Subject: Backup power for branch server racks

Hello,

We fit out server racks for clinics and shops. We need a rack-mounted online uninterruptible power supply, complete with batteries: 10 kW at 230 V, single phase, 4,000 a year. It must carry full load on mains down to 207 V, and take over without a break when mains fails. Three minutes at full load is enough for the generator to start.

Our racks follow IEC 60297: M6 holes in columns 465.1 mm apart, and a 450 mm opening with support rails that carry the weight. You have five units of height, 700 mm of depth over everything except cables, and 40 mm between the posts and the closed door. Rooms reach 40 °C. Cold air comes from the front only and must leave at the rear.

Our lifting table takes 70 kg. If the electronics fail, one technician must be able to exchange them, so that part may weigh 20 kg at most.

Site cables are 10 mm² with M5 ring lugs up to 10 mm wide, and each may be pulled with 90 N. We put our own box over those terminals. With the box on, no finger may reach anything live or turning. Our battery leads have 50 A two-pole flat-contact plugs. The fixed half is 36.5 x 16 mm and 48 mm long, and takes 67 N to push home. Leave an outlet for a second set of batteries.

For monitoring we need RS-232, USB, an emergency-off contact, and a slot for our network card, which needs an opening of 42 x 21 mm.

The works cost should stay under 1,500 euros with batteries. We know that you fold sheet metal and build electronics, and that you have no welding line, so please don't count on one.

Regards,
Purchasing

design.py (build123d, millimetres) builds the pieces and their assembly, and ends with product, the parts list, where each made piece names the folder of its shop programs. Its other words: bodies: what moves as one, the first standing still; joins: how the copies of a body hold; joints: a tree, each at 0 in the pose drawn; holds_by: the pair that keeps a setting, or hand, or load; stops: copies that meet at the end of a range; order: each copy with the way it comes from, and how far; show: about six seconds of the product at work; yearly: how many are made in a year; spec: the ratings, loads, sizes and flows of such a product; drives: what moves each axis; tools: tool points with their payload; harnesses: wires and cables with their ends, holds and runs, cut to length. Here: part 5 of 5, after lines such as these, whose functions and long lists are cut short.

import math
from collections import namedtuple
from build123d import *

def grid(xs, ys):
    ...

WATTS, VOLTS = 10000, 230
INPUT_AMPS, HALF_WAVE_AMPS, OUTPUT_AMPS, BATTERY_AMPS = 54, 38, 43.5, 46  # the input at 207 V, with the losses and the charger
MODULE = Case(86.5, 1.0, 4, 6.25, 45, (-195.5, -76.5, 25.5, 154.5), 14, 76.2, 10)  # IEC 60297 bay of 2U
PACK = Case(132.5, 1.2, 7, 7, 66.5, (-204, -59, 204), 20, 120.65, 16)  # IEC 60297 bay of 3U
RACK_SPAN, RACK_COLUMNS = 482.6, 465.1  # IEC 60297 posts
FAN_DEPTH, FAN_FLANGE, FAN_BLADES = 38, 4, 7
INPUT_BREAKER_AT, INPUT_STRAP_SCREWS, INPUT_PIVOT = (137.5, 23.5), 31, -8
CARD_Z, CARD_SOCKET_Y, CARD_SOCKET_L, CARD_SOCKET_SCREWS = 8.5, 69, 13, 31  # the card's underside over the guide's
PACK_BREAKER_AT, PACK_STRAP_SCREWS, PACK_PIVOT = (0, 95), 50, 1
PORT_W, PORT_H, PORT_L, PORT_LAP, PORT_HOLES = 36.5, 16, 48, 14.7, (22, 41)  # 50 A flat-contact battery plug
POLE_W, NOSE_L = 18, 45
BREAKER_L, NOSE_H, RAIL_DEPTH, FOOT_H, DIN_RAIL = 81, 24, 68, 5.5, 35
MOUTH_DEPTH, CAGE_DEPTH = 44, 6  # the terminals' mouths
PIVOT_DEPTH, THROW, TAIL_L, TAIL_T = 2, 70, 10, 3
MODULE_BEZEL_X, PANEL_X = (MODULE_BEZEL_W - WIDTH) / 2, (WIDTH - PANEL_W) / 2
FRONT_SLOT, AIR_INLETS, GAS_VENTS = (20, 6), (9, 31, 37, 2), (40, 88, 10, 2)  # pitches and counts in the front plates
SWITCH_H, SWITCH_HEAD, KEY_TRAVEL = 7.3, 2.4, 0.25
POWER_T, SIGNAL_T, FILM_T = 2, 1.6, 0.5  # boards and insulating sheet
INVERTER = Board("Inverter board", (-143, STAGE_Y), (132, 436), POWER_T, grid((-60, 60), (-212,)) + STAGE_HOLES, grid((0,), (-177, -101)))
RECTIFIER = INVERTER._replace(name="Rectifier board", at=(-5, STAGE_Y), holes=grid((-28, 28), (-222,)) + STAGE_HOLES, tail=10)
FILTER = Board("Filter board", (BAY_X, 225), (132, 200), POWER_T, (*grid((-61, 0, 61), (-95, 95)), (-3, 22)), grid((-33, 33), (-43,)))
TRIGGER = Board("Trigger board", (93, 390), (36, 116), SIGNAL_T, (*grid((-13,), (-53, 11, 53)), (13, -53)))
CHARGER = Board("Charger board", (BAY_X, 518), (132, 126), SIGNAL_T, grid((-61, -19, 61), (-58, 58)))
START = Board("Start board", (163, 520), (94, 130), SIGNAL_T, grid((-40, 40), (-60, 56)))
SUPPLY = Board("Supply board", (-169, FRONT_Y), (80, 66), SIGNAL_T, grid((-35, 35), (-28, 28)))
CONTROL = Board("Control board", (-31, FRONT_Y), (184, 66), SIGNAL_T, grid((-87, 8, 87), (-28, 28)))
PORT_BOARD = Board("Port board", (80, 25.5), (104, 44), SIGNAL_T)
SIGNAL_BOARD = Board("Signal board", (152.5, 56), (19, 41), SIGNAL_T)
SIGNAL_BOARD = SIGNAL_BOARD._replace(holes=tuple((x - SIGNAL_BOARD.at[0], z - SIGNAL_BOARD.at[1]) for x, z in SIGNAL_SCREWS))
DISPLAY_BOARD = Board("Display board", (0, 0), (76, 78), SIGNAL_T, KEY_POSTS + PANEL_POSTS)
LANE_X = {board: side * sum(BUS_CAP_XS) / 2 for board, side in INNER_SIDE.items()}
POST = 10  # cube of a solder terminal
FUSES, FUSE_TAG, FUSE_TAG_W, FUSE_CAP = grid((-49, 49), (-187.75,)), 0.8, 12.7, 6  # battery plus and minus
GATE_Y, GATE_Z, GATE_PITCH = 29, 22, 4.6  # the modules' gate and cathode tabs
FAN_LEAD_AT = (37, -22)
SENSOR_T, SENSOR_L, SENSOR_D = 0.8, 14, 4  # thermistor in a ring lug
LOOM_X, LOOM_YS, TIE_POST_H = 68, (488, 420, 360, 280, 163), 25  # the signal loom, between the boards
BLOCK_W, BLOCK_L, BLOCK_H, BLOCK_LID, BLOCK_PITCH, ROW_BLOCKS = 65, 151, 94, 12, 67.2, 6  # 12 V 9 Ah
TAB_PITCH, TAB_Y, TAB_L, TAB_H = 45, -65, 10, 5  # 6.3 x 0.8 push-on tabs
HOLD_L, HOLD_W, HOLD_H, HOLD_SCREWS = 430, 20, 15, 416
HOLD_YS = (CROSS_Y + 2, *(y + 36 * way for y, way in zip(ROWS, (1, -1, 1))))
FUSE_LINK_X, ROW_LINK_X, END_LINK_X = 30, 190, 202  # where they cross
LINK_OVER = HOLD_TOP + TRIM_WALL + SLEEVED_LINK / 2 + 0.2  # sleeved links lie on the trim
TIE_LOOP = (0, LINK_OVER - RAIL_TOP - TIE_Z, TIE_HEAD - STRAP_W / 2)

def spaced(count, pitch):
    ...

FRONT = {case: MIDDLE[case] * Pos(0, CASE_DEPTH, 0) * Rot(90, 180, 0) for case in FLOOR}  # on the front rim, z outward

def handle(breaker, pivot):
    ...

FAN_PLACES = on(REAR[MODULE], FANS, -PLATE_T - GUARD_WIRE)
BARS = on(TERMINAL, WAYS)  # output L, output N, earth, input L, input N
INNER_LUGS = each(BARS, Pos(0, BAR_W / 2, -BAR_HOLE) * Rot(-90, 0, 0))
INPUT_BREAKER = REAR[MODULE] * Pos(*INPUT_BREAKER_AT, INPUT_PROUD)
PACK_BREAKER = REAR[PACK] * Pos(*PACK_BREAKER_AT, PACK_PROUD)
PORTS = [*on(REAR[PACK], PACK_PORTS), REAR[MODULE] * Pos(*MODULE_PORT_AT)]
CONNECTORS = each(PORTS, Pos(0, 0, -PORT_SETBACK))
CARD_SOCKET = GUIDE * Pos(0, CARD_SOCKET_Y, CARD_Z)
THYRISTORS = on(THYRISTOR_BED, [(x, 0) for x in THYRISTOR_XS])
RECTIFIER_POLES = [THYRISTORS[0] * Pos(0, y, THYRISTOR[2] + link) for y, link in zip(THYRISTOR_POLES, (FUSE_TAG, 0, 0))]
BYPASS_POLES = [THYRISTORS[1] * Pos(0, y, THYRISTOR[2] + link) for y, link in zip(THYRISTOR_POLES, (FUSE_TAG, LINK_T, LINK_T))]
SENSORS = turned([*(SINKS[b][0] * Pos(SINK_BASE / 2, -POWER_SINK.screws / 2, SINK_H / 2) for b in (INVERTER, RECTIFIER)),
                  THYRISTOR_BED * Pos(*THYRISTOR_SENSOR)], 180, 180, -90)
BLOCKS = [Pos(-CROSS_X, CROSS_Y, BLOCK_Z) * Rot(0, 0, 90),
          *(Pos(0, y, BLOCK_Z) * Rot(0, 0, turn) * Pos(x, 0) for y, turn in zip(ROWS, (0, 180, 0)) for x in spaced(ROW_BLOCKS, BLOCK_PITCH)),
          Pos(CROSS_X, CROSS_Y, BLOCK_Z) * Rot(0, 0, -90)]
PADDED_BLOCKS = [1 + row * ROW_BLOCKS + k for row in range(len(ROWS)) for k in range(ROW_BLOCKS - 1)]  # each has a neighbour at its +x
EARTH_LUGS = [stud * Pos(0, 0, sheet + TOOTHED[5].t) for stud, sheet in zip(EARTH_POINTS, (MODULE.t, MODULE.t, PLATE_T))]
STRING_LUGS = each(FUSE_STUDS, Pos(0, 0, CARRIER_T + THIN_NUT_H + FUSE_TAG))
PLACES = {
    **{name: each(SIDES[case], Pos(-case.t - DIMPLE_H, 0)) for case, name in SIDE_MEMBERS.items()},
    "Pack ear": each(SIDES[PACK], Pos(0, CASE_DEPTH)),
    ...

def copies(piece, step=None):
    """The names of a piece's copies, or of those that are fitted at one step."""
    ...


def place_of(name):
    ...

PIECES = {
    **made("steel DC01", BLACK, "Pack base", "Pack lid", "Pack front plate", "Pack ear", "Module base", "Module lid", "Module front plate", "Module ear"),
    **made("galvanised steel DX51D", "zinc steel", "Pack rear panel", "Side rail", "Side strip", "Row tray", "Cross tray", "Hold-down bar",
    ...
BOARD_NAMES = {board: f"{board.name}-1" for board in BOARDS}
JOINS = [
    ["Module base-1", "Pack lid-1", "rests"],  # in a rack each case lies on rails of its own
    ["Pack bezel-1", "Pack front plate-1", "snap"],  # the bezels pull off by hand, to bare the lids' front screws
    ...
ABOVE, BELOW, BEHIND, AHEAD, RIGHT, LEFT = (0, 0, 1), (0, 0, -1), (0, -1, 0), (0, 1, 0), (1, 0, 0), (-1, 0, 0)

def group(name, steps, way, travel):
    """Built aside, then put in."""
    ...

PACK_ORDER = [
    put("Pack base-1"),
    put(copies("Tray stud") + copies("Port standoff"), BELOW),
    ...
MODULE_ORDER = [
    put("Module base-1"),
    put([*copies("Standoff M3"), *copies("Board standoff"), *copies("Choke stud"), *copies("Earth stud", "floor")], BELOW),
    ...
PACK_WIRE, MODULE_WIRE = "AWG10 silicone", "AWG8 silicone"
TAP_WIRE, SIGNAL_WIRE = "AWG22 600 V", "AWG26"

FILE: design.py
BLOCKS_HELD, DECK_ON, PORTS_IN, FRONT_ON = (copies(piece, step)[0] for piece, step in (
    ("Screw M4x6", "bars"), ("Screw M3x6", "deck"), ("Jack post", None), ("Screw M3x6", (MODULE, "base"))))
BOARDS_IN = "Earth nut-1"
# The taps of mains, bus and battery have coded plugs of 7.62 pitch, GMSTB 2,5 HCV, for 1000 V (IEC 60664, category II, pollution 2).
# On the start board, close under the lid, they are the angled ones, GMVSTBR 2,5 HV.
# The nets of each plug, from its pin 1; the two rails of the bus are never neighbours.
NETS = {name: pins.split() for name, pins in {
    "inverter": "+12V_INV +12V_INV GND PWM1 PWM2 PWM3 PWM4 T_INV I_LEG1 GND GND I_LEG2 V_INV PWM5 PWM6 PWM7 PWM8 TACHO1 GND FAN1",
    "rectifier": "+12V_RECT GND PWM9 T_RECT I_POS V_POS FIRE_BAT GND GND V_N V_NEG I_NEG PWM10 TACHO2 GND FAN2",
    "charger": "+12V_CHARGER GND PWM11 PWM12 I_CHARGE V_BAT_POS V_BAT_NEG",
    "trigger": "+12V_TRIGGER FIRE_POS FIRE_NEG FIRE_BYPASS GND T_SCR",
    "filter": "GND I_OUT V_OUT RELAY_OUT +12V_FILTER RELAY_IN V_MAINS",
    "ports": "+12V_PORTS GND +3V3 TX1 RX1 TX2 RX2 TX3 RX3 GND EPO EMBS",
    "display": "+5V +3V3 GND LIGHT LCD_CS LCD_WR LCD_DATA POWER_KEY KEY2 KEY3 KEY4 KEY5 STATUS ALARM",
    "supply": "+12V5 +12V5 GND GND",
    "start": "+12V +12V GND GND POWER_KEY HOLD FILL GND",
    "slot": "+12V_SLOT GND SLOT_TX SLOT_RX",
    "loop": "EMBS GND",
    "bus": "TAP_POS N TAP_NEG",
    "battery": "CHARGE_POS CHARGE_NEG",
    "fill": "TAP_NEG CHARGE_NEG CHARGE_POS TAP_POS",
    "mains": "N AUX_L PRECHARGE"}.items()}
LOOM = ("charger", "trigger", "filter", "ports")
RIBBON_X, RIBBON_Y, TAP_Y, SENSOR_SOCKET, GATE_SOCKETS = 38, 212.5, 166, (-61, -47), (-22, 0, 22, 44)
# Board, reference, family, place and turn on the board, nets.
Socket = namedtuple("Socket", "board ref family at turn nets")
SOCKETS = {
    "inverter": Socket(INVERTER, "J1", "IDC", (RIBBON_X, RIBBON_Y), 90, NETS["inverter"]),
    "fan 1": Socket(INVERTER, "J2", "XH", (35, -212), 0, ["FAN1", "GND", "TACHO1"]),
    "sensor 1": Socket(INVERTER, "J3", "XH", SENSOR_SOCKET, 90, ["T_INV", "GND"]),
    "inverter tap": Socket(INVERTER, "J4", "GMSTB", (LANE_X[INVERTER], TAP_Y), 90, NETS["bus"]),
    "rectifier": Socket(RECTIFIER, "J1", "IDC", (-RIBBON_X, RIBBON_Y), 90, NETS["rectifier"]),
    "fan 2": Socket(RECTIFIER, "J2", "XH", (4, -222), 0, ["FAN2", "GND", "TACHO2"]),
    "sensor 2": Socket(RECTIFIER, "J3", "XH", SENSOR_SOCKET, 90, ["T_RECT", "GND"]),
    "rectifier tap": Socket(RECTIFIER, "J4", "GMSTB", (LANE_X[RECTIFIER], TAP_Y), 90, NETS["bus"]),
    "battery tap": Socket(RECTIFIER, "J5", "GMSTB", (-19, -59), 0, NETS["battery"]),
    "filter": Socket(FILTER, "J1", "XH", (0, 84), 0, NETS["filter"]),
    "filter mains": Socket(FILTER, "J2", "GMSTB", (9, 23), 90, NETS["mains"]),
    "trigger": Socket(TRIGGER, "J1", "XH", (-4, -41), 0, NETS["trigger"]),
    "sensor 3": Socket(TRIGGER, "J2", "XH", (0, -52), 0, ["T_SCR", "GND"]),
    **{f"gate {k}": Socket(TRIGGER, f"J{k + 2}", "XH", (12.5, y), 90, [f"SCR{k}_G", f"SCR{k}"]) for k, y in enumerate(GATE_SOCKETS, 1)},
    "charger": Socket(CHARGER, "J1", "XH", (-38, 54), 0, NETS["charger"]),
    "charger feed": Socket(CHARGER, "J2", "GMSTB", (-39, -54), 0, NETS["bus"]),
    "charger output": Socket(CHARGER, "J3", "GMSTB", (43, -54), 0, NETS["battery"]),
    "charger fill": Socket(CHARGER, "J4", "GMSTB", (14, -54), 0, NETS["fill"]),
    "start fill": Socket(START, "J1", "GMSTB", (-14, -58), 180, NETS["fill"]),
    "start mains": Socket(START, "J2", "GMSTB", (18, -58), 0, NETS["mains"]),
    "start": Socket(START, "J3", "XH", (-41, 36), -90, NETS["start"]),
    "supply feed": Socket(SUPPLY, "J1", "GMSTB", (-15, -27), 0, NETS["bus"]),
    "supply output": Socket(SUPPLY, "J2", "XH", (31, 19), 180, NETS["supply"]),
    "control supply": Socket(CONTROL, "J1", "XH", (-82, 14), -90, NETS["supply"]),
    "control inverter": Socket(CONTROL, "J2", "IDC", (INVERTER.at[0] + RIBBON_X - CONTROL.at[0], -14), 90, NETS["inverter"]),
    "control rectifier": Socket(CONTROL, "J3", "IDC", (RECTIFIER.at[0] - RIBBON_X - CONTROL.at[0], -22), 90, NETS["rectifier"]),
    "control loom": Socket(CONTROL, "J4", "PHD", (80, 0), 90, [net for branch in LOOM for net in NETS[branch]]),
    "control display": Socket(CONTROL, "J5", "PH", (-12, 27), 0, NETS["display"]),
    "control start": Socket(CONTROL, "J6", "XH", (29, 28.5), 0, NETS["start"]),
    "ports": Socket(PORT_BOARD, "J1", "XH side", (-24, 12.5), 180, NETS["ports"]),
    "port slot": Socket(PORT_BOARD, "J2", "XH side", (28, 12.5), 180, NETS["slot"]),
    "port loop": Socket(PORT_BOARD, "J3", "XH side", (42, 4), 90, NETS["loop"]),
    "signal loop": Socket(SIGNAL_BOARD, "J1", "XH back", (-4.5, 0), 90, NETS["loop"]),
    "display": Socket(DISPLAY_BOARD, "J1", "PH back", (0, -6), 0, NETS["display"]),
}


def lug(copy, place, out):
    return {"on": copy, "by": "ring M5", "at": place.position, "out": out, "row": ABOVE}


def post(board, k, out, over=0):
    name = copies("Solder terminal", board)[k]
    return lug(name, place_of(name) * Pos(0, 0, POST + over), out)


def terminal(k):
    return lug(f"Terminal bar-{k + 1}", INNER_LUGS[k], AHEAD)


def cage(copy, breaker, way, pole=0):
    return {"on": copy, "by": "ferrule", "at": (breaker * Pos(way[0] * (BREAKER_L / 2 - CAGE_DEPTH), pole, -MOUTH_DEPTH)).position, "out": way}


def tab(k, sign):
    at = BLOCKS[k] * Pos(sign * TAB_PITCH / 2, TAB_Y + TAB_L, BLOCK_H + TAB_H)
    return {"on": f"Battery block-{k + 1}", "by": "spade 6.3", "at": at.position, "out": Plane(at).y_dir}


def port(k):
    at = CONNECTORS[k - 1] * Pos(0, 0, -PORT_L)
    return {"on": f"Port bracket-{k}", "drawn": f"Battery connector-{k}", "by": "SB50", "at": at.position, "out": AHEAD, "row": RIGHT}


def in_module(*points):
    return [(x, y, z + PACK.h) for x, y, z in points]


def dressed(*via, **more):
    return {"via": list(via), "dressed": True, **more}


def later(end, step):
    """A breaker is wired before it goes onto its panel, which covers its cage screws; the far ends are made at this step."""
    return {**end, "after": step}


def lead(net, start, end, length, via, wire, amps, after, **run):
    return {"name": net, "after": after, "ends": {"a": start, "b": end}, "runs": [dressed("a", length, *via, "b", **run)],
            "wires": [[net, "a.1", "b.1", wire, amps]]}


def pack_lead(net, start, end, length, via, colour="black", after=BLOCKS_HELD, **run):
    return lead(net, start, end, length, via, f"{PACK_WIRE} {colour}", BATTERY_AMPS, after, **run)


def module_lead(net, start, end, length, via, colour, amps=INPUT_AMPS, after=BOARDS_IN):
    return lead(net, start, end, length, in_module(*via), f"{MODULE_WIRE} {colour}", amps, after)


def short_link(k):
    via = [(BLOCKS[k] * Pos(BLOCK_PITCH / 2 + x, 4, BLOCK_H + TAB_H)).position for x in (-16, 16)]
    return pack_lead(f"Link {k + 1}", tab(k, 1), tab(k + 1, -1), 110, via)


def tied_link(net, start, end, way, along=BEHIND, after=BLOCKS_HELD):
    """A sleeved link, tied to each hold-down bar that it crosses."""
    return {"name": net, "after": after, "ends": {"a": start, "b": end},
            "holds": {f"tie {k}": {"by": tie, "at": (place_of(tie) * Pos(*TIE_LOOP)).position, "along": along} for k, tie in enumerate(copies("Link tie", net), 1)},
            "runs": [dressed("a", *way, "b", cover="sleeve")], "wires": [[net, "a.1", "b.1", f"{PACK_WIRE} black", BATTERY_AMPS]]}


def fuse_link(k, sign):
    """From a block in the middle of the string, over a hold-down bar, to the fuse."""
    stud = int(sign > 0)
    return tied_link(f"Fuse link {k + 1}", tab(k, sign), lug(copies("Screw M5x16", PACK)[stud], STRING_LUGS[stud], AHEAD),
                     [73, (sign * 14, HOLD_YS[2] + 66, 102), "tie 1", 59, (sign * FUSE_LINK_X, HOLD_YS[2] - HOLD_W / 2, LINK_OVER)], after="Nut M5-1")


def plug(socket, **more):
    return {"board": BOARD_NAMES[SOCKETS[socket].board], "ref": SOCKETS[socket].ref, **more}


def colour_of(net):
    marks = {"black": ("GND", "_NEG"), "red": ("+", "_POS", "FAN"), "yellow": ("_G", "TACHO"), "brown": ("PRECHARGE", "AUX_L")}
    return "blue" if net == "N" else next((colour for colour, parts in marks.items() if any(part in net for part in parts)), "white")


def cores(socket, start, end, wire, amps=0.1, offset=0):
    """A wire for each pin of a socket."""
    return [[net, f"{start}.{offset + pin}", f"{end}.{pin}", f"{wire} {colour_of(net)}", amps] for pin, net in enumerate(SOCKETS[socket].nets, 1)]


def cord(name, socket, end, way, wire=SIGNAL_WIRE, amps=0.1, after=BOARDS_IN, holds=None, label=None, **run):
    """From a board's socket, pin for pin. Its way lists lengths, points and holds."""
    way = [in_module(step)[0] if isinstance(step, tuple) else step for step in way]
    return {"name": name, "after": after, "ends": {"a": plug(socket, **({"keyed": label} if label else {})), "b": end}, "holds": holds or {},
            "runs": [{"via": ["a", *way, "b"], **run}], "wires": cores(socket, "a", "b", wire, amps)}


def ribbon(name, length):
    return {"name": f"{name.capitalize()} ribbon", "after": BOARDS_IN, "ends": {"a": plug(name, exit=AHEAD), "b": plug(f"control {name}", exit=BEHIND)},
            "runs": [["a", length, "b"]], "cables": [{"kind": f"ribbon {len(NETS[name])}-way", "from": "a", "to": "b", "amps": 0.8}]}


def fan_wires(k):
    at = FAN_PLACES[k - 1] * Pos(*FAN_LEAD_AT, -FAN_DEPTH)
    return {"on": f"Fan frame-{k}", "by": "lead", "at": at.position, "out": AHEAD, "row": ABOVE, "pitch": 1.5}


def sensor_wires(k):
    at = SENSORS[k - 1] * Pos(SENSOR_L, 0, SENSOR_D / 2)
    return {"on": f"Thermistor-{k}", "by": "lead", "at": at.position, "out": Plane(at).x_dir, "row": -Plane(at).y_dir, "pitch": 1.2}


def gate_leads(k, *way):
    """Each module's tabs run gate, cathode, cathode, gate."""
    module, second = divmod(k - 1, 2)
    at = THYRISTORS[module] * Pos(spaced(2, 2 * GATE_PITCH)[second], GATE_Y, GATE_Z)
    tabs = {"on": f"Thyristor module-{module + 1}", "by": "spade 2.8", "at": at.position, "out": ABOVE, "row": LEFT if second else RIGHT, "pitch": GATE_PITCH}
    return cord(f"Gate {k}", f"gate {k}", tabs, way, "AWG24", label=f"a sleeve numbered {k}", cover="twisted")


def dab(on_copy, at, along=AHEAD):
    """Silicone holds a wire down."""
    return {"by": "glue", "on": on_copy, "at": in_module(at)[0], "along": along}


HARNESSES = [
    *(short_link(k) for k in PADDED_BLOCKS if k != len(BLOCKS) // 2 - 1),
    fuse_link(len(BLOCKS) // 2 - 1, 1),
    fuse_link(len(BLOCKS) // 2, -1),
    pack_lead("Link 1", tab(0, 1), tab(1, -1), 251, [(-178, 98, 103), (-210, 125, 120), (-210, 185, 120), (-190, 185, 101)]),
    tied_link("Link 7", tab(6, 1), tab(7, -1), [70, "tie 1", 112, "tie 2", 70], AHEAD),
    pack_lead("Link 13", tab(12, 1), tab(13, -1), 252, [(-190, 352, 101), (-210, 352, 120), (-210, 498, 120), (-190, 498, 101)]),
    tied_link("Link 19", tab(18, 1), tab(19, -1),
              [227, (190, 498, 101), (210, 498, LINK_OVER), "tie 1", 112, "tie 2", 217, (END_LINK_X, 125, 116), (175, 98, 103)]),
    pack_lead("String minus", later(tab(0, -1), BLOCKS_HELD), cage("Pack breaker-1", PACK_BREAKER, LEFT, -POLE_W / 2), 135,
              [(-120, 52, 102), (-120, 22, 98), (-70, 32, 86)], after="Pack breaker-1", cover="sleeve"),
    pack_lead("String plus", later(tab(19, 1), BLOCKS_HELD), cage("Pack breaker-1", PACK_BREAKER, LEFT, POLE_W / 2), 290,
              [(120, 52, 102), (120, 26, 118), (30, 45, 122), (-70, 58, 122), (-70, 36, 104)], "red", "Pack breaker-1", cover="red sleeve"),
    {"name": "Pack ports", "after": "Pack breaker-1",  # either port may carry the whole current, but not both at once; twin ferrules
     "ends": {"breaker": {**cage("Pack breaker-1", PACK_BREAKER, RIGHT), "row": BELOW, "pitch": POLE_W},
              **{f"port{k}": later(port(k), copies("Screw M3x6", (PACK, "ports"))[0]) for k in (1, 2)}},
     "holds": {"fork": {"at": (0, 98, 52), "along": BELOW}},
     "runs": [dressed("breaker", 195, (80, 28, 95), (80, 24, 66), (15, 28, 66), "fork", cover="ties"),
              ["fork", 58, "port1"], ["fork", 60, "port2"]],
     "wires": [[net, f"breaker.{pin}", f"port{k}.{pin}", f"{PACK_WIRE} {colour}", BATTERY_AMPS]
               for k in (1, 2) for net, pin, colour in (("Pack plus", 1, "red"), ("Pack minus", 2, "black"))]},
    ribbon("inverter", 30),
    ribbon("rectifier", 20),
    cord("Left fan", "fan 1", fan_wires(1), [65], "AWG24", 0.8, cover="sleeve"),
    cord("Right fan", "fan 2", fan_wires(2), [45], "AWG24", 0.8, cover="sleeve"),
    cord("Inverter sensor", "sensor 1", sensor_wires(1), [88]),
    cord("Rectifier sensor", "sensor 2", sensor_wires(2), [88]),
    cord("Thyristor sensor", "sensor 3", sensor_wires(3), [95, (96, 334, 46), (135, 326, 46)]),
    cord("Supply feed", "inverter tap", plug("supply feed"), [105, (-152, 470, 42), (-162, 506, 44), (-180, 520, 42)], TAP_WIRE),
    cord("Supply output", "supply output", plug("control supply"), [40], "AWG22", 1.5),
    cord("Charger feed", "rectifier tap", plug("charger feed"), [173, (4, 461, 76), (100, 463, 76)], TAP_WIRE, 2, dressed=True),
    cord("Charger output", "battery tap", plug("charger output"),
         [148, (-8, 233, 40), (41, 233, 40), (47, 266, 29), "rear", 88, "front", 105, (61, 408, 18), (63, 440, 20), (72, 454, 38), "corner", 52, "wall", 70, (182, 456, 42)],
         TAP_WIRE, 2, holds={"rear": dab("Rectifier board-1", (46, 300, 12.5)), "front": dab("Rectifier board-1", (46, 386, 12.5)),
                             "corner": dab("Bay bulkhead-1", (86, 452.5, 40), RIGHT), "wall": dab("Bay bulkhead-1", (136, 452.5, 40), RIGHT)}),
    cord("Precharge", "filter mains", plug("start mains", exit=BEHIND, after=DECK_ON, keyed="coding keys in plug and socket"),
         [150, (168, 249, 40), (200, 253, 38), (207, 275, 28), (210, 315, 18), "corner", 52, "floor", 135, (198, 430, 16), (193, 432, 70), (183, 440, 76)],
         TAP_WIRE, 1, holds={"corner": dab("Floor liner-1", (205, 342, 7)), "floor": dab("Floor liner-1", (200, 392, 7))}),
    cord("Start link", "charger fill", plug("start fill", exit=AHEAD, after=DECK_ON),
         [173, (156, 464, 47), (111, 473, 47), (111, 470, 76), (132, 470, 78), (132, 502, 77), (149, 502, 76)], TAP_WIRE, 1, dressed=True),
    cord("Start supply", "control start", plug("start"), [90, (4, 578, 44), "plate", 95, (104, 572, 72), (118, 560, 76)], "AWG22", 1.5, FRONT_ON, cover="sleeve",
         holds={"plate": {"tie": "Module front plate-1", "at": (FRONT[MODULE] * Pos(MODULE_BEZEL_X - 2 * AIR_INLETS[0], 0, -6)).position, "along": RIGHT}}),
    gate_leads(1, 115, (112, 380, 40), (113, 420, 52), (112, 424, 76)),
    gate_leads(2, 115, (108, 400, 42), (109, 431, 52), (127, 433, 76)),
    gate_leads(3, 120, (104, 424, 42), (116, 438, 52), (159, 434, 74)),
    gate_leads(4, 130, (110, 443, 46), (155, 443, 58), (173, 434, 76)),
    {"name": "Loom", "after": BOARDS_IN,
     "ends": {"control": plug("control loom"), **{branch: plug(branch) for branch in LOOM}, "ports": plug("ports", after=PORTS_IN)},
     "holds": {f"post {k}": {"tie": f"Tie post-{k}", "at": (place * Pos(0, 0, TIE_POST_H + radius)).position, "along": BEHIND}
               for k, (place, radius) in enumerate(zip(PLACES["Tie post"], (3, 3, 3, 2.2, 2.2)), 1)},
     "runs": [["control", 90, *in_module((75, 570, 38)), "charger"],
              {"via": ["control", 82, "post 1", 70, "post 2", 62, "post 3"], "cover": "ties"},
              ["post 3", 40, "trigger"],
              {"via": ["post 3", 125, *in_module((80, 328, 36), (130, 324, 36)), "filter"], "cover": "sleeve"},
              {"via": ["post 3", 82, "post 4", 119, "post 5", 140, *in_module((64, 120, 70), (58, 90, 78)), "ports"], "cover": "sleeve"}],
     "wires": [wire for k, branch in enumerate(LOOM)
               for wire in cores(branch, "control", branch, SIGNAL_WIRE, 0.35, sum(len(NETS[before]) for before in LOOM[:k]))]},
    cord("Card slot", "port slot", {"on": "Card socket-1", "by": "solder", "at": (CARD_SOCKET * Pos(0, CARD_SOCKET_L / 2, SIGNAL_T / 2)).position,
                                    "out": AHEAD, "row": RIGHT, "pitch": 2.54}, [125, (115, 75, 72), (165, 98, 72)], after=PORTS_IN, cover="sleeve"),
    cord("Bypass loop", "port loop", plug("signal loop"), [35], after=PORTS_IN),
    cord("Display", "control display", plug("display"), [80, "plate", 100, (-160, 576, 40)], after=FRONT_ON, cover="sleeve",
         holds={"plate": {"tie": "Module front plate-1", "at": (FRONT[MODULE] * Pos(101.5, 0, -5)).position, "along": LEFT}}),
    module_lead("Output L", terminal(0), post(FILTER, 0, BEHIND), 125, [(48, 65, 48), (85, 100, 32)], "brown", OUTPUT_AMPS),
    module_lead("Output N", terminal(1), post(FILTER, 1, BEHIND), 135, [(62, 62, 48), (110, 98, 32)], "blue", OUTPUT_AMPS),
    module_lead("PE", terminal(2), lug("Earth stud-1", EARTH_LUGS[0], RIGHT), 165,
                [(72, 58, 48), (125, 80, 44), (140, 95, 22), (122, 104, 6)], "green-yellow", 0),
    module_lead("Panel bond", {**lug("Earth stud-3", EARTH_LUGS[2], ABOVE), "row": AHEAD}, later(lug("Earth stud-2", EARTH_LUGS[1], LEFT), BOARDS_IN), 112,
                [(-181, 8, 48), (-206, 50, 48), (-207, 52, 6)], "green-yellow", 0, "Earth nut-3"),
    module_lead("Input L", later(terminal(3), BOARDS_IN), cage("Input breaker-1", INPUT_BREAKER, LEFT), 136,
                [(84, 76, 39), (56, 76, 21), (56, 42, 22)], "brown", after="Input breaker-1"),
    module_lead("Input N", terminal(4), post(FILTER, 2, BEHIND), 135, [(100, 50, 42), (150, 78, 42), (162, 105, 28)], "blue"),
    module_lead("Switched L", cage("Input breaker-1", INPUT_BREAKER, RIGHT), later(post(FILTER, 3, BEHIND), BOARDS_IN), 104,
                [(203, 60, 22), (201, 92, 22)], "brown", after="Input breaker-1"),
    module_lead("Filtered L", post(FILTER, 8, Vector(AHEAD).rotate(Axis.Z, -15)), lug("Thyristor module-2", BYPASS_POLES[0], RIGHT), 106,
                [(204, 367, 23), (206, 367, 69)], "brown"),
    module_lead("Filtered N", post(FILTER, 7, Vector(AHEAD).rotate(Axis.Z, 30)), post(RECTIFIER, 1, RIGHT), 140,
                [(136, 245, 24), (112, 243, 48), (72, 232, 52), (52, 231, 23)], "blue"),
    module_lead("Bypass", lug("Thyristor module-2", BYPASS_POLES[1], RIGHT), post(FILTER, 6, RIGHT), 225,
                [(206, 387, 72), (206, 340, 78), (148, 325, 72), (138, 282, 44), (132, 257, 24)], "brown", OUTPUT_AMPS),
    {"name": "Rectified", "after": BOARDS_IN,
     "ends": {"plus": lug("Thyristor module-1", RECTIFIER_POLES[1], LEFT), "minus": lug("Thyristor module-1", RECTIFIER_POLES[2], LEFT),
              "plus in": post(RECTIFIER, 0, AHEAD), "minus in": post(RECTIFIER, 2, AHEAD)},
     "holds": {"meet": {"at": (70, 345, PACK.h + 68), "along": BEHIND}, "part": {"at": (52, 262, PACK.h + 68), "along": BEHIND}},
     "runs": [dressed("plus", 79, *in_module((76, 387, 68)), "meet"),
              dressed("minus", 103, *in_module((68, 407, 68)), "meet"),
              dressed("meet", 86, "part", cover="ties"),
              dressed("part", 185, *in_module((40, 226, 70), (-50, 226, 68), (-52, 212, 25)), "plus in"),
              dressed("part", 92, *in_module((50, 228, 60), (43, 210, 25)), "minus in")],
     "wires": [["Rectified plus", "plus.1", "plus in.1", f"{MODULE_WIRE} red", HALF_WAVE_AMPS],
               ["Rectified minus", "minus.1", "minus in.1", f"{MODULE_WIRE} black", HALF_WAVE_AMPS]]},
    {"name": "Inverter", "after": BOARDS_IN,
     "ends": {"line": post(INVERTER, 0, RIGHT), "neutral": post(INVERTER, 1, RIGHT), "line out": post(FILTER, 4, RIGHT), "neutral out": post(FILTER, 5, LEFT)},
     "holds": {"meet": {"at": (-20, 210, PACK.h + 76), "along": RIGHT}, "part": {"at": (55, 210, PACK.h + 76), "along": RIGHT}},
     "runs": [dressed("line", 104, *in_module((-65, 221, 23), (-60, 208, 76)), "meet"),
              dressed("neutral", 122, *in_module((-80, 231, 23), (-72, 216, 76)), "meet"),
              dressed("meet", 76, "part", cover="ties"),
              dressed("part", 188, *in_module((100, 214, 76), (112, 300, 72), (128, 309, 44)), "line out"),
              dressed("part", 104, *in_module((90, 212, 72), (100, 223, 23)), "neutral out")],
     "wires": [["Inverter L", "line.1", "line out.1", f"{MODULE_WIRE} brown", OUTPUT_AMPS],
               ["Inverter N", "neutral.1", "neutral out.1", f"{MODULE_WIRE} blue", OUTPUT_AMPS]]},
    {"name": "Module port", "after": BOARDS_IN,
     "ends": {"port": port(3), "plus": post(RECTIFIER, 3, RIGHT, FUSE_TAG), "minus": post(RECTIFIER, 5, LEFT, FUSE_TAG)},
     "holds": {"fork": {"at": (75, 95, PACK.h + 62), "along": LEFT}},
     "runs": [dressed("port", 150, *in_module((184, 98, 46), (130, 100, 60)), "fork", cover="ties"),
              dressed("fork", 151, *in_module((30, 92, 70), (-22, 74, 68), (-24, 72, 24)), "plus"),
              dressed("fork", 103, *in_module((44, 80, 58), (15, 72, 56), (15, 72, 24)), "minus")],
     "wires": [["Battery plus", "port.1", "plus.1", f"{MODULE_WIRE} red", BATTERY_AMPS],
               ["Battery minus", "port.2", "minus.1", f"{MODULE_WIRE} black", BATTERY_AMPS]]},
]

# ================================================================ What moves
FAN_JOINTS = ("left fan", "right fan")
KEY_JOINTS = ("power key", "mute key", "enter key", "up key", "down key")
BREAKERS = {"Input breaker": handle(INPUT_BREAKER, INPUT_PIVOT), "Pack breaker": handle(PACK_BREAKER, PACK_PIVOT)}

product = {
    "name": "Rack-mount online UPS, 10 kVA, with battery pack",
    "yearly": 4000,
    "pieces": PIECES,
    "bodies": {"frame": ["Pack base-1"],
               **{name: [rotor] for name, rotor in zip(FAN_JOINTS, copies("Fan rotor"))},
               **{name.lower(): [f"{name} toggle-1"] for name in BREAKERS},
               **{name: [key, plunger] for name, key, plunger in zip(KEY_JOINTS, copies("Key"), copies("Key plunger"))}},
    "joins": JOINS,
    "joints": [
        *({"name": name, "type": "hinge", "on": "frame", "moves": name, "at": fan.position, "axis": AHEAD} for name, fan in zip(FAN_JOINTS, FAN_PLACES)),
        *({"name": name.lower(), "type": "hinge", "on": "frame", "moves": name.lower(), "at": pivot.position, "axis": ABOVE, "range": [-THROW, 0],
           "holds_by": [f"{name}-1", f"{name} toggle-1"]} for name, pivot in BREAKERS.items()),
        *({"name": name, "type": "slide", "on": "frame", "moves": name, "at": key.position, "axis": BEHIND, "range": [0, KEY_TRAVEL]}
          for name, key in zip(KEY_JOINTS, PLACES["Key"]))],
    "stops": [{"joint": name.lower(), "at": at, "between": [f"{name} toggle-1", f"{name}-1"]} for name in BREAKERS for at in (-THROW, 0)],
    "drives": [{"joint": name, "by": [frame, rotor], "rated": 0.012, "peak": 0.024, "speed": 5700 * 6, "brake": False}
               for name, frame, rotor in zip(FAN_JOINTS, copies("Fan frame"), copies("Fan rotor"))],
    "harnesses": HARNESSES,
    "order": [*PACK_ORDER, *group("power module", MODULE_ORDER, ABOVE, 60)],
    "show": [{"move": {"input breaker": -THROW, "pack breaker": -THROW}, "seconds": 0.8},
             {"move": {"pack breaker": 0}, "seconds": 0.7},
             {"move": {"input breaker": 0}, "seconds": 0.7},
             {"move": {"power key": KEY_TRAVEL}, "seconds": 0.3},
             {"move": {"power key": 0}, "seconds": 0.3},
             {"light": True, "seconds": 0.3},
             *({"move": {**dict.fromkeys(FAN_JOINTS, 200 * k), key: travel}, "seconds": 0.4, "steady": True}
               for k, (key, travel) in enumerate(grid(KEY_JOINTS[1:], (KEY_TRAVEL, 0)), 1))],
    "spec": {"size": [RACK_SPAN, None, PACK.h + MODULE.h],
             "grams": 78000,
             "volts": VOLTS, "amps": OUTPUT_AMPS, "watts": WATTS, "hz": 50, "ka": 6, "bil_kv": 2.5, "watts_lost": 640, "cooling": "AF",
             "ip": 20,  # only with the installer's box over the terminals
             "swap": {"pull": AHEAD, "grip": "Module ear-1", "live": False, "tools": True},
             "loads": [{"on": "Terminal bar-4", "newtons": 90, "way": BEHIND, "at": BARS[3].position},  # pull on a 10 mm2 cable, IEC 60947-7-1
                       *({"on": name, "newtons": 67, "way": AHEAD, "at": at.position}  # a battery plug is pushed home
                         for name, at in zip(copies("Battery connector"), PORTS))],
             "mates": [["Module ear-1", "rack 19"], ["Pack ear-1", "rack 19"], ["Input breaker-1", "DIN foot"], ["Pack breaker-1", "DIN foot"],
                       ["Thyristor module-1", "module 20"], ["Thyristor heat sink-1", "sink 20"],
                       ["Transformer core-1", "ETD core 49"], ["Bobbin-1", "ETD bobbin 49"]]},
}
